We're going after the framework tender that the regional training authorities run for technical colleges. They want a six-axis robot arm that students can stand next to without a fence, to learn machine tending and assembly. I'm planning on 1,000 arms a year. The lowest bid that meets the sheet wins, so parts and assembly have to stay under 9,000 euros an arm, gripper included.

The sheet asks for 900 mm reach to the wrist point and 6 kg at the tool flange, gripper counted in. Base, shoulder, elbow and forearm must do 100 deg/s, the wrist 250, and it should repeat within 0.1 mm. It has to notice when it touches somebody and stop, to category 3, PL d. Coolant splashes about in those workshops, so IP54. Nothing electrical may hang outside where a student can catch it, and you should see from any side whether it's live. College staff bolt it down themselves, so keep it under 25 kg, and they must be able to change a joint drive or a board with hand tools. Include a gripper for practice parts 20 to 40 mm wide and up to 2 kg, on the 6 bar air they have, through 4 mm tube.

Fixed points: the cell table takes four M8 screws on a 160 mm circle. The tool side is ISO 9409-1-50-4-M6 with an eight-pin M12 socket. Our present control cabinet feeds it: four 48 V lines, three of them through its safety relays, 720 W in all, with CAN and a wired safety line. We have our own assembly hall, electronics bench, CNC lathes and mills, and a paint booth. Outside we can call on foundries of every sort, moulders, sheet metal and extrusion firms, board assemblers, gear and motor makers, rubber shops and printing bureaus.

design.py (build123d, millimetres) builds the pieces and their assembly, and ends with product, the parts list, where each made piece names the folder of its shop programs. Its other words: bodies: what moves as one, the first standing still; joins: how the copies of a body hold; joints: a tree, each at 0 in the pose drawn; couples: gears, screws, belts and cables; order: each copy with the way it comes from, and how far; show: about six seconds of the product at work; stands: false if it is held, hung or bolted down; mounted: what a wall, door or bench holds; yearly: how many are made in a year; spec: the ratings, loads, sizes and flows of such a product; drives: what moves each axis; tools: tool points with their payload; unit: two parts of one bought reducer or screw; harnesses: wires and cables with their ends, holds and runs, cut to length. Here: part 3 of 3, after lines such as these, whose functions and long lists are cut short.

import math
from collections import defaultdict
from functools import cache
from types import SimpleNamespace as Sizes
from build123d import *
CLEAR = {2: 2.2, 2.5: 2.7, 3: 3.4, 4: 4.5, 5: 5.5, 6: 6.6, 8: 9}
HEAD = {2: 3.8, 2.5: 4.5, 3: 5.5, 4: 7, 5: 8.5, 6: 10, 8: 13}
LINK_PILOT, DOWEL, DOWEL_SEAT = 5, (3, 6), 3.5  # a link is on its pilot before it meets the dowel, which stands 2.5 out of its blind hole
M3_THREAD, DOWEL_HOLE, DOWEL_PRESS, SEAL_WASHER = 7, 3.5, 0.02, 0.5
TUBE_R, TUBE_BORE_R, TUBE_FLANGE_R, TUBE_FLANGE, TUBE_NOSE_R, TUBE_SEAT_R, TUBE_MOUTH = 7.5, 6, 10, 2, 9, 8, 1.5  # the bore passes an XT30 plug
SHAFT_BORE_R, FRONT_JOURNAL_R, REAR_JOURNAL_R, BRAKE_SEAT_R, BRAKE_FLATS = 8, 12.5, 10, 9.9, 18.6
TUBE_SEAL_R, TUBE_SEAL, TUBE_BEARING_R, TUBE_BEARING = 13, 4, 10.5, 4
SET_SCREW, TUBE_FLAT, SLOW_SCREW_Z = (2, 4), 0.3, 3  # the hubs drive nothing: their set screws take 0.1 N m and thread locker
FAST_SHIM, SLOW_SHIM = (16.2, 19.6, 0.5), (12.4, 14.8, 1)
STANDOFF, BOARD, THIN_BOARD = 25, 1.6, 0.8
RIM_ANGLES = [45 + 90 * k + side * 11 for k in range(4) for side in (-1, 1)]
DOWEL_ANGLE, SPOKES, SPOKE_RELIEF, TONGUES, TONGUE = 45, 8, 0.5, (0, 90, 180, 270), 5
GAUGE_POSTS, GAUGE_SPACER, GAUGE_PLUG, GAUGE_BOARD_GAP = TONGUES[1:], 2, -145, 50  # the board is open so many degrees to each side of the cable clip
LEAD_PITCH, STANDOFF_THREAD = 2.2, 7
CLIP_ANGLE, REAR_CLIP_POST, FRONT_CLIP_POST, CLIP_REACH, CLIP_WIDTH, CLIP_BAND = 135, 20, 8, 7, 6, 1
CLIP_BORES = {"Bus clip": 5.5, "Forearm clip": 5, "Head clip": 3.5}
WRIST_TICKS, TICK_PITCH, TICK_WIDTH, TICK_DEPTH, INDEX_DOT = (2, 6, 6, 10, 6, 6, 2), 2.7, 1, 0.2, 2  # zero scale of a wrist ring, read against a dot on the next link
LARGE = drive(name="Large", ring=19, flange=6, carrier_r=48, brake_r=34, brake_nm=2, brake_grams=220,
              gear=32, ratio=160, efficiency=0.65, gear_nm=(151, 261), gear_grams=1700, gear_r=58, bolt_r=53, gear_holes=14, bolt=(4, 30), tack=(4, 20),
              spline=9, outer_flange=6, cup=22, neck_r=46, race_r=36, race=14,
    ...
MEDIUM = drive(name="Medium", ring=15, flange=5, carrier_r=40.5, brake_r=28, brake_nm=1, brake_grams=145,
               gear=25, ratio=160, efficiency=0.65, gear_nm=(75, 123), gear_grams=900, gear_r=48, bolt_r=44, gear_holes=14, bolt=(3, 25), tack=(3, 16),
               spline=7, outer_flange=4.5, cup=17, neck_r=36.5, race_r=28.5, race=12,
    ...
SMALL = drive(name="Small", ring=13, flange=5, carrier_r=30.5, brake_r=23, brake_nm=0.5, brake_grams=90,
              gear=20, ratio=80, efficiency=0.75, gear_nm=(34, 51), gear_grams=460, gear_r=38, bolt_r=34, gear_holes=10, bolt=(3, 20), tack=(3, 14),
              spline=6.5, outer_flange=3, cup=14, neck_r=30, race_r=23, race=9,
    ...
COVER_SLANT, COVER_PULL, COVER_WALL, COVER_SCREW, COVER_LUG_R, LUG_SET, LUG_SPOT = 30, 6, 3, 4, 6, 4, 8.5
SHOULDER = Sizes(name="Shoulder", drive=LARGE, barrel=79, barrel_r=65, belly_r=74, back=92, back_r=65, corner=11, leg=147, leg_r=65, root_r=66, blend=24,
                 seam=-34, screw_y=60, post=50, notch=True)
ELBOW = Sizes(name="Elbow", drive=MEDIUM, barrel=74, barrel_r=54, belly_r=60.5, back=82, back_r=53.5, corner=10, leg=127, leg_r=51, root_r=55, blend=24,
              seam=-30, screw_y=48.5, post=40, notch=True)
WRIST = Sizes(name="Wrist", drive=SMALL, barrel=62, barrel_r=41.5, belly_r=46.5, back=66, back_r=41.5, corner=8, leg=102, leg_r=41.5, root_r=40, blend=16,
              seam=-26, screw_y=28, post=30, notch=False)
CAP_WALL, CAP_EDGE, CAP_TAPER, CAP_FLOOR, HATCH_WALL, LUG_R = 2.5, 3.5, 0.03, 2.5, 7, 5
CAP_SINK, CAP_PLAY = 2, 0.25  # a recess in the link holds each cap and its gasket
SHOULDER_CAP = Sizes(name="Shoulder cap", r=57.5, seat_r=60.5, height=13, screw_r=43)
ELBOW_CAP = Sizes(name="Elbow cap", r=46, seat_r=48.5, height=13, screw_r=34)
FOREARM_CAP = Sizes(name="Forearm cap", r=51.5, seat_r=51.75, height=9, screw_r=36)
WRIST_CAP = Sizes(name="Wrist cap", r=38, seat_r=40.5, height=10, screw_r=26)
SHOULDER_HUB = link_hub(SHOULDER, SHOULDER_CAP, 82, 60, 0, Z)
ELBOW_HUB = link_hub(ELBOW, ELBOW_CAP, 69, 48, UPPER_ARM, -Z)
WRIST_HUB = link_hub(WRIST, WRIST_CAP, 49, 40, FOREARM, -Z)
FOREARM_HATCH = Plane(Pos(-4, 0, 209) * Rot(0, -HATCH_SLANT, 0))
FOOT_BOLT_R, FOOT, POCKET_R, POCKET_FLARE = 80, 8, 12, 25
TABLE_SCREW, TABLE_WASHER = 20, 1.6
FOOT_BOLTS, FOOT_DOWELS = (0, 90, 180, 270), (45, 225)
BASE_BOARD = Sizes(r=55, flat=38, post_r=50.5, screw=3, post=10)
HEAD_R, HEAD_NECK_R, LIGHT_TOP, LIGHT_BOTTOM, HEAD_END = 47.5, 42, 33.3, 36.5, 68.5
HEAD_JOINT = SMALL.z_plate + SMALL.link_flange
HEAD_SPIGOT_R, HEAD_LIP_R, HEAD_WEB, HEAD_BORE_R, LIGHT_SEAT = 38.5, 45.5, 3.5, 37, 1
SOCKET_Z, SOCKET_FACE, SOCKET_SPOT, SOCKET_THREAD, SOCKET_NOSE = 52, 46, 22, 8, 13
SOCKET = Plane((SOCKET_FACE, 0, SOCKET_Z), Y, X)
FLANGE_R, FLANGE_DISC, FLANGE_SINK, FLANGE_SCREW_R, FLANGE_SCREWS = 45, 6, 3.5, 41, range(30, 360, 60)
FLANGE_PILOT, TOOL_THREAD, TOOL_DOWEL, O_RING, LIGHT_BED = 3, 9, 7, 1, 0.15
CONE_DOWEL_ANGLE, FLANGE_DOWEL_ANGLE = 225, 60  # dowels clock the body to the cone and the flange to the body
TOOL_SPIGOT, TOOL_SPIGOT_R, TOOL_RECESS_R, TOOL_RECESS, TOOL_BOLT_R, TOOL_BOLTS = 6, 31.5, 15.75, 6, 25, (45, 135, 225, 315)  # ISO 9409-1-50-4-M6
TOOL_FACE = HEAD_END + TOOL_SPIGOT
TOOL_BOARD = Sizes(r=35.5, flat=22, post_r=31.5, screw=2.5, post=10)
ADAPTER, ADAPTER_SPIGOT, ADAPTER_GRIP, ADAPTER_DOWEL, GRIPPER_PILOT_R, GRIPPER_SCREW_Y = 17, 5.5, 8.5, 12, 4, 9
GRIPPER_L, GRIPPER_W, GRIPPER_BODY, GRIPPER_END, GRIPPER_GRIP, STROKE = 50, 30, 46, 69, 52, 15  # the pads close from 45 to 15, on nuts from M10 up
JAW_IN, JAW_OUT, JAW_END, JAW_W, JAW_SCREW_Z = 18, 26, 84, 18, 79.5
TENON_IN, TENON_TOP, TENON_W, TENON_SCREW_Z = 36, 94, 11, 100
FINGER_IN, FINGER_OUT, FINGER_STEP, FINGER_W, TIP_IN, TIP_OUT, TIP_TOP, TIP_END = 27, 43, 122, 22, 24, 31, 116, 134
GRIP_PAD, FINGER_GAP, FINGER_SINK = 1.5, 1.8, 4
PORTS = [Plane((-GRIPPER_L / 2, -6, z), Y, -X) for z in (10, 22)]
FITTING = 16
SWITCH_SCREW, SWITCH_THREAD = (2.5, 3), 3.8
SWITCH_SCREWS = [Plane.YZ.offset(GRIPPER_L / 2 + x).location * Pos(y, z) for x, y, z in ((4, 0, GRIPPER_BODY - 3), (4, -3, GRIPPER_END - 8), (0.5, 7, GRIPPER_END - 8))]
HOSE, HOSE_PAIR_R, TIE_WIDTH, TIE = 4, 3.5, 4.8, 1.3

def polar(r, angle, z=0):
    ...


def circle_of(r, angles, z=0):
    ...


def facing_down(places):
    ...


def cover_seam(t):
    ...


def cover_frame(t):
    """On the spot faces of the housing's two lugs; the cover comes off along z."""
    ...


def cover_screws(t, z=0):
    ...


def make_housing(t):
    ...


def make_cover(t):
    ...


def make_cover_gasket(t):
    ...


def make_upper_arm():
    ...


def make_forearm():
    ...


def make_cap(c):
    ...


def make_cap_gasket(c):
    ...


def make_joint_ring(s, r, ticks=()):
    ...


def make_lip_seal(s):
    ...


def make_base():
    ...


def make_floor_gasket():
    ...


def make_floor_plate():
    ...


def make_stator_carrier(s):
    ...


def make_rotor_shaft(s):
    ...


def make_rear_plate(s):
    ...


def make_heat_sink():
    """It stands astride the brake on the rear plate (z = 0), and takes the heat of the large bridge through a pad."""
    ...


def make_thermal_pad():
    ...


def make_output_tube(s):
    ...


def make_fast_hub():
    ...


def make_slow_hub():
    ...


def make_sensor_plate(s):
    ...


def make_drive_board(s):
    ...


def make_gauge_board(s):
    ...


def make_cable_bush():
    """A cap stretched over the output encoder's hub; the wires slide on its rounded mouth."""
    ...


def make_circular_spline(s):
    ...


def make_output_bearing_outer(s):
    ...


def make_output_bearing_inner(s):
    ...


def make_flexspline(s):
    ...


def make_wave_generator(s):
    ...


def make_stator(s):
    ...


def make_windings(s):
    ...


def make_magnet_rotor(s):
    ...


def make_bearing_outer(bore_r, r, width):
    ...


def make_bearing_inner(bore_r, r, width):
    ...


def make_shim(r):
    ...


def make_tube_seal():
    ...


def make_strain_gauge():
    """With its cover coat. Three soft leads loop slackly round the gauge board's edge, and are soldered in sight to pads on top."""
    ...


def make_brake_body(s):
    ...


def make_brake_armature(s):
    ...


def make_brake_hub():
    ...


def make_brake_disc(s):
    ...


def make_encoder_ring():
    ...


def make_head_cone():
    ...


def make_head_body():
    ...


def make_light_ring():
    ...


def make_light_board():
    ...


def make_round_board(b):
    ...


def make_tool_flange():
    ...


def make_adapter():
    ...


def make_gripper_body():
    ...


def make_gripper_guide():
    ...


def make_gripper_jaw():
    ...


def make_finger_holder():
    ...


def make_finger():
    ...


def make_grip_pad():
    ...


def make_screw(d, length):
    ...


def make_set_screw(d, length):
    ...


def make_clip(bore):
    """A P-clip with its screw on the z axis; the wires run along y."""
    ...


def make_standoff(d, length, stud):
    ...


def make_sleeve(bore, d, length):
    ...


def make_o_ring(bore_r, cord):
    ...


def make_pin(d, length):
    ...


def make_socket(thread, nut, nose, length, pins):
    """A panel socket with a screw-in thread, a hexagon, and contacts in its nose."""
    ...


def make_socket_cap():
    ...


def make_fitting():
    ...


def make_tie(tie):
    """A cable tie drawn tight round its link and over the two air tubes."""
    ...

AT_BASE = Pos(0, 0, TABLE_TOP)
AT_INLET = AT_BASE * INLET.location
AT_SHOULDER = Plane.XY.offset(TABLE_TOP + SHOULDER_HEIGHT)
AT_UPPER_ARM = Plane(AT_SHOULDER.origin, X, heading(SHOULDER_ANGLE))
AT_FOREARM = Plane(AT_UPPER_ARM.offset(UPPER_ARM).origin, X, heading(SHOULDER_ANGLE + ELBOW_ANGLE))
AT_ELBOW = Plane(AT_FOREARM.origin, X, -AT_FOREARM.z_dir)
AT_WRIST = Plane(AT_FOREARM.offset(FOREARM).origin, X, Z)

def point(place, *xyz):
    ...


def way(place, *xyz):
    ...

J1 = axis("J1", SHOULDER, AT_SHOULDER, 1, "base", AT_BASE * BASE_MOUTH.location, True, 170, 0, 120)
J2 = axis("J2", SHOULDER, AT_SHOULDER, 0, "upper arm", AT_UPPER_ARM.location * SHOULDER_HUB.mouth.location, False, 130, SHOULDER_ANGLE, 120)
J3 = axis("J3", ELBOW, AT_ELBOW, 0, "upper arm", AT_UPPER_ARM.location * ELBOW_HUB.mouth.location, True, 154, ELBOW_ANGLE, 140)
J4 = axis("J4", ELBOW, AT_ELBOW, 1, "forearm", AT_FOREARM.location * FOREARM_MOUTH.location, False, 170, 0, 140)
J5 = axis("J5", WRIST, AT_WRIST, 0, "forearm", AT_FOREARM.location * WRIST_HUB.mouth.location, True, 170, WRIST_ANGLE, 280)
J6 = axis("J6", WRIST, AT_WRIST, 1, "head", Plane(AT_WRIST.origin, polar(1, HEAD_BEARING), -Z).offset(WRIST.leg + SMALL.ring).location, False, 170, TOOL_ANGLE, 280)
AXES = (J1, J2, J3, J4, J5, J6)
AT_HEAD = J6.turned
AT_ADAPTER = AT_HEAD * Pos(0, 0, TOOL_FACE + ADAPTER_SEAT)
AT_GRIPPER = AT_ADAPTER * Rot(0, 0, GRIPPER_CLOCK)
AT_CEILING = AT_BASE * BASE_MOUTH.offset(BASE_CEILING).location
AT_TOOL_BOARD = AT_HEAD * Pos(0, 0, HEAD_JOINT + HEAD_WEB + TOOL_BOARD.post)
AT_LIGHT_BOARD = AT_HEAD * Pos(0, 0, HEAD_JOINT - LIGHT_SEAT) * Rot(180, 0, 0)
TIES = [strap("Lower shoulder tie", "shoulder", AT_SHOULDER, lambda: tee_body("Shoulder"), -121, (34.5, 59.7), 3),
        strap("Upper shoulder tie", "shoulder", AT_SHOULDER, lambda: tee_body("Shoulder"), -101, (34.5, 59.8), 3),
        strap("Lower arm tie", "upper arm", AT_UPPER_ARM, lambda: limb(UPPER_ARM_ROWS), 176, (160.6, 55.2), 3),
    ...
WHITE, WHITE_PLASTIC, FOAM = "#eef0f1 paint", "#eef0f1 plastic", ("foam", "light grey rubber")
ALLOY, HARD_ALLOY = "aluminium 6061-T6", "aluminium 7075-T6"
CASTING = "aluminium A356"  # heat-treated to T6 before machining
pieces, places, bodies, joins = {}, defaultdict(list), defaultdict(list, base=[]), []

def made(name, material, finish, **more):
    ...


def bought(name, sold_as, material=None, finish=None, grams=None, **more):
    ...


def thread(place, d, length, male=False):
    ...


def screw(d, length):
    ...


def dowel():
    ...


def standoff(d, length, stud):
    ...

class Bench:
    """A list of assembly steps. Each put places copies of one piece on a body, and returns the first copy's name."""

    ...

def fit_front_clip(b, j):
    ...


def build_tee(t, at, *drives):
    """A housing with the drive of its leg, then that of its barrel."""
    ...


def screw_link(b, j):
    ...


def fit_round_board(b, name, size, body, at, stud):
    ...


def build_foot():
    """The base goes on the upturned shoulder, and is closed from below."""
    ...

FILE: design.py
def fit_head(b):
    top = Bench()
    body = top.put(made("Head body", ALLOY, "aluminium"), "head", AT_HEAD)
    top.put(dowel(), "head", AT_HEAD, 1, circle_of(FLANGE_SCREW_R, [FLANGE_DOWEL_ANGLE], HEAD_END - FLANGE_DISC - DOWEL_SEAT), (body, "press"))
    top.put(made("Light board", "FR4", "white"), "head", AT_LIGHT_BOARD, join=(body, "glue"))
    ring = top.put(made("Light ring", "PC", "#19c3ff plastic"), "head", AT_HEAD, -1, join=(body, "glue"))  # bedded in clear silicone on both faces
    neck = Bench()
    cone = neck.put(made("Head cone", ALLOY, "aluminium"), "head", AT_HEAD, join=(ring, "glue"))
    neck.put(dowel(), "head", AT_HEAD, 1, circle_of(SMALL.rim_screw_r, [CONE_DOWEL_ANGLE], HEAD_JOINT - DOWEL_SEAT), (cone, "press"))
    top.bring("head cone", neck, AT_HEAD, -1)
    socket = AT_HEAD * SOCKET.location
    top.put(bought("Tool socket", "M12 panel socket, 8 pins, A-coded, M16 x 1.5", "brass", "nickel", 20,
                   threads=[thread(Pos(), 16, SOCKET_THREAD, True), thread(Pos(0, 0, SOCKET_NOSE), 12, 8)]), "head", socket)
    top.put(bought("Socket cap", "M12 screw cap", "PA6", "black plastic", 2, threads=[thread(Pos(), 12, 6, True)]), "head", socket * Pos(0, 0, SOCKET_NOSE))
    b.bring("head", top, AT_HEAD)
    b.screws((3, 14), "head", AT_HEAD, 1, circle_of(SMALL.rim_screw_r, RIM_ANGLES, HEAD_JOINT + HEAD_WEB))
    fit_front_clip(b, J6)
    fit_round_board(b, "Tool board", TOOL_BOARD, "head", AT_TOOL_BOARD, 3)
    b.put(bought("Flange O-ring", f"ORING {2 * HEAD_BORE_R}x{O_RING}"), "head", AT_HEAD * Pos(0, 0, HEAD_END - FLANGE_DISC - 0.37 * O_RING))
    b.put(made("Tool flange", HARD_ALLOY, "aluminium"), "head", AT_HEAD)
    b.screws((3, 8), "head", AT_HEAD, 1, circle_of(FLANGE_SCREW_R, FLANGE_SCREWS, HEAD_END - FLANGE_SINK))


def close_tee(b, t, at):
    body, frame = t.name.lower(), at.location * cover_frame(t).location
    b.put(standoff(COVER_SCREW, t.post, 6), body, frame, 1, cover_screws(t))
    b.put(made(f"{t.name} cover gasket", *FOAM), body, at.location * cover_seam(t).location, join=(t.housing, "glue"))
    b.put(made(f"{t.name} cover", "PC-ABS", WHITE_PLASTIC), body, frame)
    b.sealed_screws((COVER_SCREW, 8), body, frame, 1, cover_screws(t, t.post + CAP_FLOOR))


def close_hatch(b, c, body, hatch):
    seat = hatch * Pos(0, 0, -CAP_SINK)
    b.put(made(f"{c.name} gasket", *FOAM), body, seat, join=(f"{body.capitalize()}-1", "glue"))
    b.put(made(c.name, "PC-ABS", WHITE_PLASTIC), body, seat)
    b.sealed_screws((3, 8), body, seat, 1, circle_of(c.screw_r, (90, 270), CAP_FLOOR))


JAWS = {"near jaw": AT_GRIPPER, "far jaw": AT_GRIPPER * Rot(0, 0, 180)}


def fit_gripper(b):
    unit = f"pneumatic parallel gripper {GRIPPER_L} x {GRIPPER_W}, double-acting cylinder, {STROKE} mm a jaw, 140 N at 6 bar"
    plate = Bench()
    adapter = plate.put(made("Gripper adapter", ALLOY, "polished aluminium"), "head", AT_ADAPTER)
    plate.put(bought("Dowel 6x16", "ISO2338 6x16"), "head", AT_HEAD, -1, facing_down([Pos(TOOL_BOLT_R, 0, TOOL_FACE + ADAPTER_DOWEL)]), (adapter, "press"))
    b.bring("adapter", plate, AT_HEAD)
    b.screws((6, 16), "head", AT_HEAD, 1, circle_of(TOOL_BOLT_R, TOOL_BOLTS, TOOL_FACE + ADAPTER_GRIP))
    b.put(bought("Gripper body", unit, "aluminium", "#7d6c55 paint", 200, threads=[thread(p.location, 5, 6) for p in PORTS]), "head", AT_GRIPPER)
    b.put(bought("Gripper guide", unit, "steel", "blackened steel", 150, threads=[thread(p, SWITCH_SCREW[0], SWITCH_THREAD) for p in SWITCH_SCREWS]), "head", AT_GRIPPER, together=True)
    for jaw, at in JAWS.items():
        b.put(bought("Gripper jaw", unit, "steel", "blackened steel", 22), jaw, at, together=True)
    b.screws((4, 60), "head", AT_GRIPPER, 1, circle_of(GRIPPER_SCREW_Y, (90, 270), GRIPPER_GRIP))
    for place in SWITCH_SCREWS:
        b.put(bought("Switch screw", "ISO4762 M{}x{}".format(*SWITCH_SCREW), finish="zinc steel"), "head", AT_GRIPPER * place)
    for port in PORTS:
        b.put(bought("Air fitting", "push-in fitting M5 for 4 mm tube", "brass", "nickel", 3, threads=[thread(Pos(), 5, 4, True)]), "head", AT_GRIPPER * port.location)
    for jaw, at in JAWS.items():
        outward = at * Plane.YZ.location
        b.put(made("Finger holder", ALLOY, "#a39a94 aluminium"), jaw, outward, 1, [Plane.YZ.location.inverse()])
        b.put(screw(4, 12), jaw, outward, -1, facing_down([Pos(0, JAW_SCREW_Z, JAW_IN + 4)]), travel=20)
        finger = b.put(made("Finger", ALLOY, "#a39a94 aluminium"), jaw, outward, 1, [Plane.YZ.location.inverse() * Pos(0, 0, FINGER_GAP)])
        b.screws((3, 10), jaw, outward, 1, [Pos(0, TENON_SCREW_Z, FINGER_OUT - FINGER_SINK)])
        b.put(made("Grip pad", "rubber NBR", "#0a5aa0 rubber"), jaw, outward, -1, [Pos(0, (TIP_TOP + TIP_END) / 2 + FINGER_GAP, TIP_IN - GRIP_PAD)], (finger, "glue"), 15)


line = Bench()
line.bring("foot", build_foot(), Pos())
table_screws = []
for angle in FOOT_BOLTS:
    for piece, z in ((bought("Washer M8", "ISO7089 M8"), FOOT), (bought("Table screw", f"ISO4762 M8x{TABLE_SCREW}", finish="zinc steel"), FOOT + TABLE_WASHER)):
        copy = line.put(piece, "base", AT_BASE * Pos(polar(FOOT_BOLT_R, angle, z)))
        line.steps[-1] = {"put": [copy], "path": [[0, 0, 30], way(Rot(0, 0, angle), 120, 0, 0)]}
    table_screws.append(copy)
line.put(made("Upper arm", CASTING, WHITE, inside="aluminium"), "upper arm", J2.fixed, 1, [J2.fixed.inverse() * AT_UPPER_ARM.location])
screw_link(line, J2)
line.bring("elbow", build_tee(ELBOW, AT_ELBOW, (J4, "Forearm ring"), (J3, "Elbow ring")), J3.fixed, -1)
screw_link(line, J3)
line.put(made("Forearm", CASTING, WHITE, inside="aluminium"), "forearm", AT_FOREARM.location)
screw_link(line, J4)
line.bring("wrist", build_tee(WRIST, AT_WRIST, (J6, "Wrist ring"), (J5, "Wrist ring")), J5.fixed, -1)
screw_link(line, J5)
fit_head(line)
close_tee(line, SHOULDER, AT_SHOULDER)
close_tee(line, ELBOW, AT_ELBOW)
close_tee(line, WRIST, AT_WRIST)
close_hatch(line, SHOULDER_CAP, "upper arm", AT_UPPER_ARM.location * SHOULDER_HUB.hatch.location)
close_hatch(line, ELBOW_CAP, "upper arm", AT_UPPER_ARM.location * ELBOW_HUB.hatch.location)
close_hatch(line, FOREARM_CAP, "forearm", AT_FOREARM.location * FOREARM_HATCH.location)
close_hatch(line, WRIST_CAP, "forearm", AT_FOREARM.location * WRIST_HUB.hatch.location)
fit_gripper(line)
for tie in TIES:
    link = {"upper arm": "Upper arm-1", "forearm": "Forearm-1"}.get(tie.body, f"{tie.body.capitalize()} housing-1")
    tie.copy = line.put(bought(tie.name, f"nylon cable tie {TIE_WIDTH} wide, cut to length", "PA6", "white plastic", 2, flexible=True), tie.body, tie.place, join=(link, "tie"))
    line.steps[-1] = {"put": [tie.copy], "in_place": "tied"}


# ================================================================ wiring
# Rails: four lines come from the 48 V supply in the controller's cabinet through the supply socket, each over its own breaker or fuse on the base board. They run with
#   their common return GND, the CAN pair and SAFE from drive board to drive board (power J1 and J2, control J6 and J7). The earth pin goes to the earth screw in the base.
#   The base board clamps surges at 87 V; every part on these lines bears 90 V or more.
#   +48V    bridges only; 15 A without end, 30 A for a second. An electronic breaker opens after 1.6 s over 16.5 A, or at once at 45 A; switching the line off resets it,
#           and its body diode keeps the way to the braking resistor open. AWG14 PTFE (20.9 A) and XT60 or Mega-Fit plugs (30, 20 A) run as far as J4, and GND returns
#           16.05 A in them; the wrist's 6.8 A go on over AWG16 and XT30. At rated torque and full speed J1 or J2 takes 9.7 A, J3 or J4 6.1, J5 or J6 3.4;
#           the controller's path planner keeps the sum within the supply's 720 W.
#   LOGIC   0.6 A; 1 A fuse, AWG26. Each drive board steps it down to +5V (0.28 A, encoders), and from that makes +3V3 (0.1 A, 0.17 W in the regulator) and the
#           supervisor's own 3.3 V; the tool board steps it down to +3V3, and to +24V for the light ring and the tool socket.
#   GATES   0.05 A; 0.5 A fuse, AWG26. Each drive board steps it down to +12V, for its gate drivers only.
#   BRAKES  brake coils only; 48 V and 1.2 A to let off, then 16 V and 0.4 A to hold; 2 A fuse, AWG24.
# CAN: a jacketed twisted pair of 120 ohms all the way from the supply socket to its end resistor on the tool board.
# Motors: three phases (12, 7.8 or 4.4 A; 18, 11.4 or 8.5 A for a second) from the six-transistor bridge of their own drive board, J3, read across four-terminal shunts.
#   The winding's thermistor goes to J8, and a second one lies at the bridge; either cuts the current back.
# Brakes: 0.2 A each from BRAKES, over a 0.5 A fuse and a low-side switch of the drive board, J4. They fall in fast whichever end opens: the coil's current dies against
#   a 33 V Zener diode, as the base board's clamp on BRAKES blocks 54 V both ways.
# Encoders: an iC-MU on each face of the drive board reads the motor's and the output's ring, without a cable.
# Torque sensors: two full bridges of strain gauges, each with its own 24-bit converter and serial line, which passes through the output tube to the drive board, J5.
# Limits of force and speed have two channels in each joint. The controller reads the motor's encoder, the phase currents and bridge A, and stops by bridge and brake.
#   A supervisor with its own regulator, clock and CAN transceiver reads the output's encoder and bridge B. They compare every millisecond; on a difference, on silence
#   or over a limit the supervisor pulls SAFE low, as it does while in reset. The tool board feeds SAFE from the far end, so that a broken wire also lets it fall.
# Stop: the pendant's two-channel button, or SAFE falling, drops the cabinet's safety relays, which open +48V, GATES and BRAKES. Without GATES no transistor of a bridge can
#   conduct, and without BRAKES all six brakes fall in, whatever the firmware does; the motors can feed neither line. Their 39 V at full speed stay under the +48V rail,
#   whose braking resistor lies in the cabinet, on the arm's side of the contactors. LOGIC stays on, so that the encoders watch the stop.
# Release: the pendant's hold-to-run button gives BRAKES alone, and lets off the brake of one chosen axis without drive power. There is no fan.
# Tool socket: 24 V and 0.5 A over a resettable fuse and a switch that opens at a short or a stop; the outputs protect themselves, and every pin is clamped.
POWER = {"GND": "black", "+48V": "red"}
CONTROL = {"LOGIC": (1, 26, "orange", 0.6), "GND": (2, 26, "black", 0.6), "CAN_H": (3, 28, "yellow", 0.05), "CAN_L": (4, 28, "green", 0.05),  # pin, AWG, colour, amps
           "SAFE": (5, 26, "red", 0.01), "GATES": (6, 26, "pink", 0.05), "BRAKES": (7, 24, "blue", 1.2)}  # only the head takes its GND from this plug
CAN, CAN_CABLE, CAN_D = ("CAN_H", "CAN_L"), "2x0.08 twisted pair PTFE robot cable", 1.9
HEAD_BUS = {net: CONTROL[net][2] for net in list(CONTROL)[:5]}
SENSOR = {"+3V3": "brown", "GND": "grey", "TORQUE_A": "white", "POLL_A": "violet", "TORQUE_B": "yellow", "POLL_B": "green"}
THERMISTOR = {"WINDING": "white", "GND": "black"}
PHASES = {"U": "brown", "V": "black", "W": "grey"}
COIL = {"COIL": "red", "BRAKE": "blue"}
TOOL = {"AI1": "white", "AI2": "brown", "DI1": "green", "DI2": "yellow", "TOOL_24V": "grey", "DO1": "pink", "DO2": "blue", "GND": "red"}
LIGHT = {"+24V": "red", "LIGHT": "blue"}
BUS_AMPS, RETURN_AMPS, HEAD_AMPS, BRAKE_AMPS, FINE_WIRE = 15, 1.05, 0.4, 0.2, "PTFE flex"  # GND also returns LOGIC, GATES and BRAKES
TRUNK, WRIST_BRANCH = Sizes(awg=14, amps=BUS_AMPS), Sizes(awg=16, amps=2 * SMALL.motor_amps)
AIR_LOOPS = ((465, [50, 75, 185], [105, 120, 215], [160, 125, 235], [195, 103, 250], [200, 72, 296], [185, 36, 351]),  # length, and the points that the loop passes
             (448, [155, -76, 624], [169, -68, 671], [177, -68, 706], [159, -85, 731], [114, -118, 735], [56, -160, 724], [11, -198, 694]),
             (385, [-36, -292, 603], [-57, -322, 586], [-63, -360, 590], [-24, -392, 606], [30, -402, 607], [75, -400, 583], [100, -404, 541]),
             (322, [125, -524, 429], [128, -560, 436], [91, -600, 446], [53, -612, 432], [33, -608, 392], [31, -597, 346]),
             (240, [4, -603, 265], [-21, -598, 254], [-48, -575, 248], [-56, -530, 238], [-52, -490, 225]))
AIR_SLANTS = {"Upper arm tie": [0.32, -0.3, 0.9], "Outer elbow tie": [-0.35, -0.8, -0.5], "Lower wrist tie": [-0.55, -0.25, -0.8]}  # where the tubes slip askew under a tie
AIR_INLET, AIR_FEED, AIR_FORK, AIR_TAILS = polar(170, 95, 50), 165, (-80, -6, -5), {"open": 45, "close": 51}


def unfused(net):
    return net if net in ("GND", "SAFE", *CAN) else f"{net}_IN"


def plug(board, ref, **more):
    return {"board": board, "ref": ref, **more}


def terminal(copy, by, frame, at, out, **more):
    return {"on": copy, "by": by, "at": point(frame, *at), "out": way(frame, *out), "row": way(frame, 0, 1, 0), **more}


def wires(nets, a, b, awg, amps, kind="silicone"):
    return [[net, f"{a}.{pin}", f"{b}.{pin}", f"AWG{awg} {kind} {colour}", amps] for pin, (net, colour) in enumerate(nets.items(), 1) if net not in CAN]


def can_pair(a, b, first_pin=CONTROL[CAN[0]][0]):
    cores = [[net, str(pin), str(CONTROL[net][0]), *CONTROL[net][2:]] for pin, net in enumerate(CAN, first_pin)]
    return [{"kind": CAN_CABLE, "d": CAN_D, "from": a, "to": b, "cores": cores}]


def lead(name, after, a, b, length, nets, awg, amps):
    return {"name": name, "after": after, "ends": {"a": a, "b": b}, "runs": [["a", length, "b"]], "wires": wires(nets, "a", "b", awg, amps)}

def drive_leads(j):
    s = j.drive
    motor = terminal(j.windings, "lead", j.fixed, (-s.lead_r, 0, s.z_back), (0, 0, -1), pitch=LEAD_PITCH, row=way(j.board, 0, 1, 0))
    brake = terminal(j.brake, "lead", j.fixed, (s.lead_r, 0, s.z_back - 4), (0, 0, -1), pitch=1.5)
    thermistor = terminal(j.windings, "lead", j.fixed, (2.5 - s.lead_r, 0, s.z_back), (0, 0, -1), pitch=1)
    return [lead(f"{j.name} motor", j.bush, plug(j.driver, "J3"), motor, s.motor_lead, PHASES, s.motor_awg, s.motor_amps),
            lead(f"{j.name} thermistor", j.bush, plug(j.driver, "J8"), thermistor, s.brake_lead + 10, THERMISTOR, 30, 0.001),
            lead(f"{j.name} brake", j.bush, plug(j.driver, "J4"), brake, s.brake_lead, COIL, 26, BRAKE_AMPS)]


def bus_wires(a, b):
    size = WRIST_BRANCH if J5.name in (a, b) else TRUNK
    power = wires(POWER, f"{a} power", f"{b} power", size.awg, size.amps, FINE_WIRE)
    power[0][-1] += RETURN_AMPS
    return power + [[net, f"{a} control.{pin}", f"{b} control.{pin}", f"AWG{awg} {FINE_WIRE} {colour}", amps]
                    for net, (pin, awg, colour, amps) in CONTROL.items() if net not in ("GND", *CAN)]


def bus_plugs(name, board, power, control, **more):
    return {f"{name} {what}": plug(board, ref, keyed="in and out are wired alike", **more) for what, ref in (("power", power), ("control", control)) if ref}


def clipped(clip):
    return {"by": clip.copy, "at": point(clip.eye, 0, 0, 0), "along": way(clip.eye, 0, 1, 0), "after": clip.copy}


def through(name, *joints):
    """A length of the bus that passes through output tubes, with those joints' sensor wires. It comes crimped and tested: its plugs go through the tube one by one, a Mega-Fit
    as two contacts that then click into their housing, and those on a leg's drive board are mated on the bench. The wires lie loose in the tube, and are clipped beyond
    a bend at each end with the joint at mid range."""
    harness = {"name": name, "after": joints[0].bush, "ends": {}, "holds": {}, "runs": [], "wires": []}
    for j in joints:
        s, rear, front, driver, sensor = j.drive, *(f"{j.name} {what}" for what in ("rear", "front", "driver", "sensor"))
        on_board = bus_plugs(j.name, j.driver, j is not J6 and "J1", "J6", after=j.plugged_after) | {driver: plug(j.driver, "J5", after=j.plugged_after)}
        if s is not SMALL:
            on_board[f"{j.name} power"]["fitted_in_place"] = True
        harness["holds"] |= {rear: clipped(j.rear_clip), front: clipped(j.front_clip)}
        harness["ends"] |= on_board | {sensor: plug(j.sensor, "J1", after=j.front_clip.copy)}
        tube = [point(j.rear_clip.eye, 0, -CLIP_WIDTH, 0), *(point(j.fixed, 0, 0, z) for z in (s.z_tube_end - 6, s.z_back, s.z_out, s.z_plate + 2)), point(j.front_clip.eye, 0, -CLIP_WIDTH, 0)]
        round_the_hub = [point(j.face, *polar(r, angle, FRONT_CLIP_POST + 4)) for r, angle in ((s.tongue_r + 9, -25), (s.gauge_r, -60), (s.gauge_r, -115))]
        tails = s.tails[::2] if j is J6 else s.tails  # at J6 the control plug takes the short tail
        harness["runs"] += [[rear, s.twist, *tube, front], [front, s.tails[3], *round_the_hub, sensor], *([rear, length, end] for length, end in zip(tails, on_board))]
        harness["wires"] += wires(SENSOR, driver, sensor, 28, 0.02, FINE_WIRE)
    return harness


def link_bus(name, a, b, *way_between):
    harness = through(name, a, b)
    harness["runs"].append({"via": [f"{a.name} front", *way_between, f"{b.name} front"], "cover": "braid"})
    harness["wires"] += bus_wires(a.name, b.name)
    return harness | {"cables": can_pair(f"{a.name} control", f"{b.name} control")}


def housing_bus(name, leg, barrel, *lengths):
    """Between the two drives of a housing. The leg's end is plugged on the bench, the barrel's under the cover."""
    ends = bus_plugs(leg.name, leg.driver, "J2", "J7") | bus_plugs(barrel.name, barrel.driver, "J2", "J7", after=f"@{barrel.name} drive")
    power, control = ({"name": f"{name} {what}", "after": leg.bush, "ends": {end: ends[end] for end in ends if what in end},
                       "runs": [[f"{leg.name} {what}", length, f"{barrel.name} {what}"]], "wires": [w for w in bus_wires(leg.name, barrel.name) if what in w[1]]}
                      for what, length in zip(("power", "control"), lengths))
    return power, control | {"cables": can_pair(*control["ends"])}


def base_bus():
    harness, ends = through("Base bus", J1), bus_plugs("base", "Base board-1", "J2", "J4", after="Base board-1")
    harness["ends"] |= ends
    harness["runs"] += [["J1 front", length, end] for length, end in zip((50, 62), ends)]
    harness["wires"] += bus_wires("base", "J1")
    return harness | {"cables": can_pair("base control", "J1 control")}


def head_bus():
    harness = through("Head bus", J6)
    harness["ends"]["head"] = plug("Tool board-1", "J1", after="Tool board-1")
    harness["runs"].append(["J6 front", 36, "head"])
    harness["wires"] += wires(HEAD_BUS, "J6 control", "head", 26, HEAD_AMPS, FINE_WIRE)
    return harness | {"cables": can_pair("J6 control", "head")}


def air_tubes():
    """Two blue tubes, from the valve outside to the gripper, tied to each link with a loop at each joint."""
    ties = [tie.name for tie in TIES]
    ports = [AT_GRIPPER * port.location for port in PORTS]
    holds = {tie.name: {"by": tie.copy, "at": point(tie.place, *tie.hose, 0)} for tie in TIES}
    for a, b in zip(ties[::2], ties[1::2]):
        holds[a]["along"] = holds[b]["along"] = point(Pos(), *(Vector(holds[b]["at"]) - Vector(holds[a]["at"])).normalized())
    for name, slant in AIR_SLANTS.items():
        holds[name]["along"] = slant
    holds["fork"] = {"at": point(AT_GRIPPER, *AIR_FORK), "along": way(AT_GRIPPER, 0.9, 0, 0.44)}
    # The tubes are cut off behind the shoulder; from there they hang slack, round J1, to the valve in the cell
    ends = {"valve": {"by": "open", "body": "shoulder", "at": point(AT_BASE, *AIR_INLET), "out": [0.5, -0.87, 0]},
            **{name: terminal("Gripper body-1", "fitting", ports[k], (0, 0, FITTING), (0, 0, 1), drawn=f"Air fitting-{k + 1}") for k, name in enumerate(AIR_TAILS)}}
    along_links = [[a, round(math.dist(holds[a]["at"], holds[b]["at"]) * 1.008, 1), b] for a, b in zip(ties[::2], ties[1::2])]
    loops = [{"via": [a, length, *(point(AT_BASE, *p) for p in passes), b]} for a, (length, *passes), b in zip(ties[1::2], AIR_LOOPS, [*ties[2::2], "fork"])]
    for loop in loops[1:4]:  # small ties keep the pair together over J3, J4 and J5; they are set at the harness bench's closer pitch
        loop["cover"] = "white ties"
    return {"name": "Air tubes", "ends": ends, "holds": holds,
            "runs": [["valve", AIR_FEED, ties[0]], *along_links, *loops, *(["fork", length, name] for name, length in AIR_TAILS.items())],
            "cables": [{"kind": "blue PU hose", "d": HOSE, "from": "valve", "to": name} for name in AIR_TAILS]}


SUPPLY_PINS = terminal("Supply socket-1", "solder", AT_INLET, (0, 0, -SOCKET_THREAD), (0, 0, -1),
                       pins={str(k + 1): point(AT_INLET, *polar(4.6, 40 * k, -SOCKET_THREAD)) for k in range(9)})
TOOL_PINS = terminal("Tool socket-1", "lead", AT_HEAD * SOCKET.location, (0, 0, -SOCKET_THREAD), (0, 0, -1),
                     pins={str(k + 1): point(AT_HEAD * SOCKET.location, *polar(3, 45 * k, -SOCKET_THREAD)) for k in range(8)})
inlet = {"name": "Supply", "after": "Base board-1",
         "ends": {"socket": SUPPLY_PINS, "inlet power": plug("Base board-1", "J1", keyed="by length"), "inlet control": plug("Base board-1", "J3", keyed="by length"),
                  "earth": terminal("Earth screw-1", "ring M3", AT_CEILING, (BASE_BOARD.post_r, 0, 0), (0, 1, 0), row=way(AT_CEILING, 0, 0, 1))},
         "runs": [["socket", 50, "inlet power"], ["socket", 68, "inlet control"], ["socket", 56, "earth"]],
         "wires": [*([unfused(net), f"socket.{pin}", *rest] for pin, (net, _, *rest) in enumerate(bus_wires("socket", "inlet"), 1)),
                   ["PE", "socket.9", "earth.1", f"AWG{TRUNK.awg} {FINE_WIRE} green-yellow"]],
         "cables": can_pair("socket", "inlet control", 7)}

harnesses = [
    air_tubes(),
    inlet,
    *(harness for j in AXES for harness in drive_leads(j)),
    base_bus(),
    *housing_bus("Shoulder", J1, J2, 120, 150),
    link_bus("Upper arm bus", J2, J3, 352),
    *housing_bus("Elbow", J4, J3, 110, 135),
    link_bus("Forearm bus", J4, J5, 305, point(AT_FOREARM.location, 55, -5, 200), point(AT_FOREARM.location, 92, 0, 270)),
    *housing_bus("Wrist", J6, J5, 90, 100),
    head_bus(),
    lead("Tool socket", "Tool board-1", plug("Tool board-1", "J2"), TOOL_PINS, 26, TOOL, 28, 0.5),
    lead("Light ring", "Tool board-1", plug("Tool board-1", "J3"), plug("Light board-1", "J1", out=way(AT_HEAD, 0, 0, 1)), 31, LIGHT, 28, 0.03),
]


def copies(piece, shape):
    return [place * shape for place in places[piece]]


if __name__ == "__main__":
    assembly = Compound(children=[
        *copies("Shoulder housing", make_housing(SHOULDER)),  # Shoulder housing
        *copies("Large stator carrier", make_stator_carrier(LARGE)),  # Large stator carrier
        *copies("Bearing 6805 outer ring", make_bearing_outer(FRONT_JOURNAL_R, LARGE.front_bearing[1], LARGE.bearing_width)),  # Bearing 6805 outer ring
        *copies("Bearing 6805 inner ring", make_bearing_inner(FRONT_JOURNAL_R, LARGE.front_bearing[1], LARGE.bearing_width)),  # Bearing 6805 inner ring
        *copies("Large stator", make_stator(LARGE)),  # Large stator
        *copies("Large windings", make_windings(LARGE)),  # Large windings
        *copies("Large rotor shaft", make_rotor_shaft(LARGE)),  # Large rotor shaft
        *copies("Large magnet rotor", make_magnet_rotor(LARGE)),  # Large magnet rotor
        *copies("Bearing 6804 outer ring", make_bearing_outer(REAR_JOURNAL_R, LARGE.rear_bearing[1], LARGE.bearing_width)),  # Bearing 6804 outer ring
        *copies("Bearing 6804 inner ring", make_bearing_inner(REAR_JOURNAL_R, LARGE.rear_bearing[1], LARGE.bearing_width)),  # Bearing 6804 inner ring
        *copies("Shim 32", make_shim(LARGE.rear_bearing[1])),  # Shim 32
        *copies("Large rear plate", make_rear_plate(LARGE)),  # Large rear plate
        *copies("Screw M2.5x10", make_screw(2.5, 10)),  # Screw M2.5x10
        *copies("Large wave generator", make_wave_generator(LARGE)),  # Large wave generator
        *copies("Screw M2.5x8", make_screw(2.5, 8)),  # Screw M2.5x8
        *copies("Large circular spline", make_circular_spline(LARGE)),  # Large circular spline
        *copies("Large flexspline", make_flexspline(LARGE)),  # Large flexspline
        *copies("Large output bearing outer ring", make_output_bearing_outer(LARGE)),  # Large output bearing outer ring
        *copies("Large output bearing inner ring", make_output_bearing_inner(LARGE)),  # Large output bearing inner ring
        *copies("Screw M4x20", make_screw(4, 20)),  # Screw M4x20
        *copies("Large brake body", make_brake_body(LARGE)),  # Large brake body
        *copies("Large brake armature", make_brake_armature(LARGE)),  # Large brake armature
        *copies("Large brake disc", make_brake_disc(LARGE)),  # Large brake disc
        *copies("Large brake hub", make_brake_hub()),  # Large brake hub
        *copies("Screw M2.5x16", make_screw(2.5, 16)),  # Screw M2.5x16
        *copies("Large output tube", make_output_tube(LARGE)),  # Large output tube
        *copies("Motor encoder hub", make_fast_hub()),  # Motor encoder hub
        *copies("Bearing 6702 outer ring", make_bearing_outer(TUBE_R, TUBE_BEARING_R, TUBE_BEARING)),  # Bearing 6702 outer ring
        *copies("Bearing 6702 inner ring", make_bearing_inner(TUBE_R, TUBE_BEARING_R, TUBE_BEARING)),  # Bearing 6702 inner ring
        *copies("Motor encoder ring", make_encoder_ring()),  # Motor encoder ring
        *copies("Motor encoder shim", make_sleeve(*FAST_SHIM)),  # Motor encoder shim
        *copies("Set screw", make_set_screw(*SET_SCREW)),  # Set screw
        *copies("Tube seal", make_tube_seal()),  # Tube seal
        *copies("Output encoder hub", make_slow_hub()),  # Output encoder hub
        *copies("Output encoder ring", make_encoder_ring()),  # Output encoder ring
        *copies("Output encoder shim", make_sleeve(*SLOW_SHIM)),  # Output encoder shim
        *copies("Heat sink", make_heat_sink()),  # Heat sink
        *copies("Thermal pad", make_thermal_pad()),  # Thermal pad
        *copies("Standoff M2.5x25", make_standoff(2.5, STANDOFF, 4)),  # Standoff M2.5x25
        *copies("Standoff M2.5x20", make_standoff(2.5, REAR_CLIP_POST, 6)),  # Standoff M2.5x20
        *copies("Standoff M2.5x8", make_standoff(2.5, FRONT_CLIP_POST, 5)),  # Standoff M2.5x8
        *copies("Bus clip", make_clip(CLIP_BORES["Bus clip"])),  # Bus clip
        *copies("Forearm clip", make_clip(CLIP_BORES["Forearm clip"])),  # Forearm clip
        *copies("Head clip", make_clip(CLIP_BORES["Head clip"])),  # Head clip
        *copies("Large drive board", make_drive_board(LARGE)),  # Large drive board
        *copies("Screw M2.5x6", make_screw(2.5, 6)),  # Screw M2.5x6
        *copies("Screw M4x30", make_screw(4, 30)),  # Screw M4x30
        *copies("Large sensor plate", make_sensor_plate(LARGE)),  # Large sensor plate
        *copies("Screw M5x16", make_screw(5, 16)),  # Screw M5x16
        *copies("Dowel 3x6", make_pin(*DOWEL)),  # Dowel 3x6
        *copies("Strain gauge", make_strain_gauge()),  # Strain gauge
        *copies("Gauge spacer", make_sleeve(CLEAR[2.5], TONGUE, GAUGE_SPACER)),  # Gauge spacer
        *copies("Large gauge board", make_gauge_board(LARGE)),  # Large gauge board
        *copies("Cable bush", make_cable_bush()),  # Cable bush
        *copies("Shoulder ring", make_joint_ring(LARGE, SHOULDER.barrel_r)),  # Shoulder ring
        *copies("Large lip seal", make_lip_seal(LARGE)),  # Large lip seal
        *copies("Base", make_base()),  # Base
        *copies("Supply socket", make_socket(20, 25, 23, 22, 9)),  # Supply socket
        *copies("Earth screw", make_screw(3, 6)),  # Earth screw
        *copies("Standoff M3x10", make_standoff(3, BASE_BOARD.post, 6)),  # Standoff M3x10
        *copies("Base board", make_round_board(BASE_BOARD)),  # Base board
        *copies("Screw M3x6", make_screw(3, 6)),  # Screw M3x6
        *copies("Floor gasket", make_floor_gasket()),  # Floor gasket
        *copies("Floor plate", make_floor_plate()),  # Floor plate
        *copies("Sealing washer M3", make_sleeve(3.1, HEAD[3], SEAL_WASHER)),  # Sealing washer M3
        *copies("Screw M3x8", make_screw(3, 8)),  # Screw M3x8
        *copies("Washer M8", make_sleeve(8.4, 16, 1.6)),  # Washer M8
        *copies("Table screw", make_screw(8, TABLE_SCREW)),  # Table screw
        *copies("Upper arm", make_upper_arm()),  # Upper arm
        *copies("Elbow housing", make_housing(ELBOW)),  # Elbow housing
        *copies("Medium stator carrier", make_stator_carrier(MEDIUM)),  # Medium stator carrier
        *copies("Medium stator", make_stator(MEDIUM)),  # Medium stator
        *copies("Medium windings", make_windings(MEDIUM)),  # Medium windings
        *copies("Medium rotor shaft", make_rotor_shaft(MEDIUM)),  # Medium rotor shaft
        *copies("Medium magnet rotor", make_magnet_rotor(MEDIUM)),  # Medium magnet rotor
        *copies("Medium rear plate", make_rear_plate(MEDIUM)),  # Medium rear plate
        *copies("Medium wave generator", make_wave_generator(MEDIUM)),  # Medium wave generator
        *copies("Medium circular spline", make_circular_spline(MEDIUM)),  # Medium circular spline
        *copies("Medium flexspline", make_flexspline(MEDIUM)),  # Medium flexspline
        *copies("Medium output bearing outer ring", make_output_bearing_outer(MEDIUM)),  # Medium output bearing outer ring
        *copies("Medium output bearing inner ring", make_output_bearing_inner(MEDIUM)),  # Medium output bearing inner ring
        *copies("Screw M3x16", make_screw(3, 16)),  # Screw M3x16
        *copies("Medium brake body", make_brake_body(MEDIUM)),  # Medium brake body
        *copies("Medium brake armature", make_brake_armature(MEDIUM)),  # Medium brake armature
        *copies("Medium brake disc", make_brake_disc(MEDIUM)),  # Medium brake disc
        *copies("Medium brake hub", make_brake_hub()),  # Medium brake hub
        *copies("Medium output tube", make_output_tube(MEDIUM)),  # Medium output tube
        *copies("Medium drive board", make_drive_board(MEDIUM)),  # Medium drive board
        *copies("Screw M3x25", make_screw(3, 25)),  # Screw M3x25
        *copies("Medium sensor plate", make_sensor_plate(MEDIUM)),  # Medium sensor plate
        *copies("Screw M4x12", make_screw(4, 12)),  # Screw M4x12
        *copies("Medium gauge board", make_gauge_board(MEDIUM)),  # Medium gauge board
        *copies("Forearm ring", make_joint_ring(MEDIUM, ELBOW.leg_r)),  # Forearm ring
        *copies("Medium lip seal", make_lip_seal(MEDIUM)),  # Medium lip seal
        *copies("Elbow ring", make_joint_ring(MEDIUM, ELBOW.barrel_r)),  # Elbow ring
        *copies("Forearm", make_forearm()),  # Forearm
        *copies("Wrist housing", make_housing(WRIST)),  # Wrist housing
        *copies("Small stator carrier", make_stator_carrier(SMALL)),  # Small stator carrier
        *copies("Bearing 6705 outer ring", make_bearing_outer(FRONT_JOURNAL_R, SMALL.front_bearing[1], SMALL.bearing_width)),  # Bearing 6705 outer ring
        *copies("Bearing 6705 inner ring", make_bearing_inner(FRONT_JOURNAL_R, SMALL.front_bearing[1], SMALL.bearing_width)),  # Bearing 6705 inner ring
        *copies("Small stator", make_stator(SMALL)),  # Small stator
        *copies("Small windings", make_windings(SMALL)),  # Small windings
        *copies("Small rotor shaft", make_rotor_shaft(SMALL)),  # Small rotor shaft
        *copies("Small magnet rotor", make_magnet_rotor(SMALL)),  # Small magnet rotor
        *copies("Bearing 6704 outer ring", make_bearing_outer(REAR_JOURNAL_R, SMALL.rear_bearing[1], SMALL.bearing_width)),  # Bearing 6704 outer ring
        *copies("Bearing 6704 inner ring", make_bearing_inner(REAR_JOURNAL_R, SMALL.rear_bearing[1], SMALL.bearing_width)),  # Bearing 6704 inner ring
        *copies("Shim 27", make_shim(SMALL.rear_bearing[1])),  # Shim 27
        *copies("Small rear plate", make_rear_plate(SMALL)),  # Small rear plate
        *copies("Small wave generator", make_wave_generator(SMALL)),  # Small wave generator
        *copies("Small circular spline", make_circular_spline(SMALL)),  # Small circular spline
        *copies("Small flexspline", make_flexspline(SMALL)),  # Small flexspline
        *copies("Small output bearing outer ring", make_output_bearing_outer(SMALL)),  # Small output bearing outer ring
        *copies("Small output bearing inner ring", make_output_bearing_inner(SMALL)),  # Small output bearing inner ring
        *copies("Screw M3x14", make_screw(3, 14)),  # Screw M3x14
        *copies("Small brake body", make_brake_body(SMALL)),  # Small brake body
        *copies("Small brake armature", make_brake_armature(SMALL)),  # Small brake armature
        *copies("Small brake disc", make_brake_disc(SMALL)),  # Small brake disc
        *copies("Small brake hub", make_brake_hub()),  # Small brake hub
        *copies("Small output tube", make_output_tube(SMALL)),  # Small output tube
        *copies("Small drive board", make_drive_board(SMALL)),  # Small drive board
        *copies("Screw M3x20", make_screw(3, 20)),  # Screw M3x20
        *copies("Small sensor plate", make_sensor_plate(SMALL)),  # Small sensor plate
        *copies("Screw M3x10", make_screw(3, 10)),  # Screw M3x10
        *copies("Small gauge board", make_gauge_board(SMALL)),  # Small gauge board
        *copies("Wrist ring", make_joint_ring(SMALL, WRIST.barrel_r, WRIST_TICKS)),  # Wrist ring
        *copies("Small lip seal", make_lip_seal(SMALL)),  # Small lip seal
        *copies("Head body", make_head_body()),  # Head body
        *copies("Light board", make_light_board()),  # Light board
        *copies("Light ring", make_light_ring()),  # Light ring
        *copies("Head cone", make_head_cone()),  # Head cone
        *copies("Tool socket", make_socket(16, 19, 15, SOCKET_NOSE, 8)),  # Tool socket
        *copies("Socket cap", make_socket_cap()),  # Socket cap
        *copies("Standoff M2.5x10", make_standoff(2.5, 10, 3)),  # Standoff M2.5x10
        *copies("Tool board", make_round_board(TOOL_BOARD)),  # Tool board
        *copies("Flange O-ring", make_o_ring(HEAD_BORE_R, O_RING)),  # Flange O-ring
        *copies("Tool flange", make_tool_flange()),  # Tool flange
        *copies("Standoff M4x50", make_standoff(4, 50, 6)),  # Standoff M4x50
        *copies("Shoulder cover gasket", make_cover_gasket(SHOULDER)),  # Shoulder cover gasket
        *copies("Shoulder cover", make_cover(SHOULDER)),  # Shoulder cover
        *copies("Sealing washer M4", make_sleeve(4.1, HEAD[4], SEAL_WASHER)),  # Sealing washer M4
        *copies("Screw M4x8", make_screw(4, 8)),  # Screw M4x8
        *copies("Standoff M4x40", make_standoff(4, 40, 6)),  # Standoff M4x40
        *copies("Elbow cover gasket", make_cover_gasket(ELBOW)),  # Elbow cover gasket
        *copies("Elbow cover", make_cover(ELBOW)),  # Elbow cover
        *copies("Standoff M4x30", make_standoff(4, 30, 6)),  # Standoff M4x30
        *copies("Wrist cover gasket", make_cover_gasket(WRIST)),  # Wrist cover gasket
        *copies("Wrist cover", make_cover(WRIST)),  # Wrist cover
        *copies("Shoulder cap gasket", make_cap_gasket(SHOULDER_CAP)),  # Shoulder cap gasket
        *copies("Shoulder cap", make_cap(SHOULDER_CAP)),  # Shoulder cap
        *copies("Elbow cap gasket", make_cap_gasket(ELBOW_CAP)),  # Elbow cap gasket
        *copies("Elbow cap", make_cap(ELBOW_CAP)),  # Elbow cap
        *copies("Forearm cap gasket", make_cap_gasket(FOREARM_CAP)),  # Forearm cap gasket
        *copies("Forearm cap", make_cap(FOREARM_CAP)),  # Forearm cap
        *copies("Wrist cap gasket", make_cap_gasket(WRIST_CAP)),  # Wrist cap gasket
        *copies("Wrist cap", make_cap(WRIST_CAP)),  # Wrist cap
        *copies("Gripper adapter", make_adapter()),  # Gripper adapter
        *copies("Dowel 6x16", make_pin(6, 16)),  # Dowel 6x16
        *copies("Screw M6x16", make_screw(6, 16)),  # Screw M6x16
        *copies("Gripper body", make_gripper_body()),  # Gripper body
        *copies("Gripper guide", make_gripper_guide()),  # Gripper guide
        *copies("Gripper jaw", make_gripper_jaw()),  # Gripper jaw
        *copies("Screw M4x60", make_screw(4, 60)),  # Screw M4x60
        *copies("Switch screw", make_screw(*SWITCH_SCREW)),  # Switch screw
        *copies("Air fitting", make_fitting()),  # Air fitting
        *copies("Finger holder", make_finger_holder()),  # Finger holder
        *copies("Finger", make_finger()),  # Finger
        *copies("Grip pad", make_grip_pad()),  # Grip pad
        *copies("Lower shoulder tie", make_tie(TIES[0])),  # Lower shoulder tie
        *copies("Upper shoulder tie", make_tie(TIES[1])),  # Upper shoulder tie
        *copies("Lower arm tie", make_tie(TIES[2])),  # Lower arm tie
        *copies("Upper arm tie", make_tie(TIES[3])),  # Upper arm tie
        *copies("Inner elbow tie", make_tie(TIES[4])),  # Inner elbow tie
        *copies("Outer elbow tie", make_tie(TIES[5])),  # Outer elbow tie
        *copies("Inner forearm tie", make_tie(TIES[6])),  # Inner forearm tie
        *copies("Outer forearm tie", make_tie(TIES[7])),  # Outer forearm tie
        *copies("Upper wrist tie", make_tie(TIES[8])),  # Upper wrist tie
        *copies("Lower wrist tie", make_tie(TIES[9])),  # Lower wrist tie
    ])

product = {
    "name": "Six-axis collaborative robot arm",
    "yearly": 1000,
    "pieces": pieces,
    "bodies": bodies,
    "joins": joins,
    "joints": [
        *({"name": j.name, "type": "hinge", "on": j.link if j.inboard else j.housing, "moves": j.housing if j.inboard else j.link,
           "at": point(j.fixed, 0, 0, j.drive.z_out - j.drive.race / 2), "axis": way(j.fixed, 0, 0, 1), "range": j.range} for j in AXES),
        *({"name": f"{j.name} rotor", "type": "hinge", "on": j.housing, "moves": f"{j.name} rotor", "at": point(j.fixed, 0, 0, 0), "axis": way(j.fixed, 0, 0, 1)} for j in AXES),
        *({"name": jaw, "type": "slide", "on": "head", "moves": jaw, "at": point(at, JAW_IN, 0, GRIPPER_END - 7), "axis": way(at, -1, 0, 0), "range": [0, STROKE - 0.1]}
          for jaw, at in JAWS.items()),
    ],
    "couples": [{"follows": f"{j.name} rotor", "drive": j.name, "ratio": j.drive.ratio * (1 if j.inboard else -1), "between": [j.cam, j.cup], "unit": True} for j in AXES],
    "drives": [
        *({"joint": j.name, "by": [j.stator, j.magnets], "rated": j.drive.rated, "peak": j.drive.peak, "speed": j.speed, "brake": True} for j in AXES),
        *({"joint": jaw, "by": ["Gripper body-1", f"Gripper jaw-{k + 1}"], "rated": 70, "peak": 70, "speed": 200} for k, jaw in enumerate(JAWS)),
    ],
    "tools": [{"on": "Tool flange-1", "at": point(AT_HEAD, 0, 0, TOOL_FACE), "payload_kg": 6}],
    "harnesses": harnesses,
    "order": line.steps,
    "show": [
        {"move": {"J2": 3.5, "J3": 0.5, "J5": -4}, "seconds": 0.7},
        {"move": {"near jaw": 10.5, "far jaw": 10.5}, "seconds": 0.3},
        {"move": {"J1": -25, "J2": -26, "J3": -22, "J4": 50, "J5": -30, "J6": -90}, "seconds": 1.5},
        {"move": {"J1": -55, "J2": 3.5, "J3": 0.5, "J4": 0, "J5": -4, "J6": -175}, "seconds": 1.5},
        {"move": {"near jaw": 0, "far jaw": 0}, "seconds": 0.3},
        {"move": {"J2": -6, "J3": -3, "J5": 9}, "seconds": 0.6},
        {"move": {"J1": 0, "J2": 0, "J3": 0, "J5": 0, "J6": 0}, "seconds": 1.2},
    ],
    "stands": False,
    "mounted": ["Base-1", *table_screws],
    "spec": {"grams": 20000 + 850,  # an estimate for the arm, and adapter, gripper and fingers
             "volts": 48, "watts": 720, "ip": 54, "mates": [["Tool flange-1", "PCD 50"]],
             "flows": [{"of": "air", "bar": 6, "in": point(AT_GRIPPER * port.location, 0, 0, FITTING - 1), "out": point(AT_GRIPPER * port.location, 0, 0, -3), "bore": 2} for port in PORTS]},
}
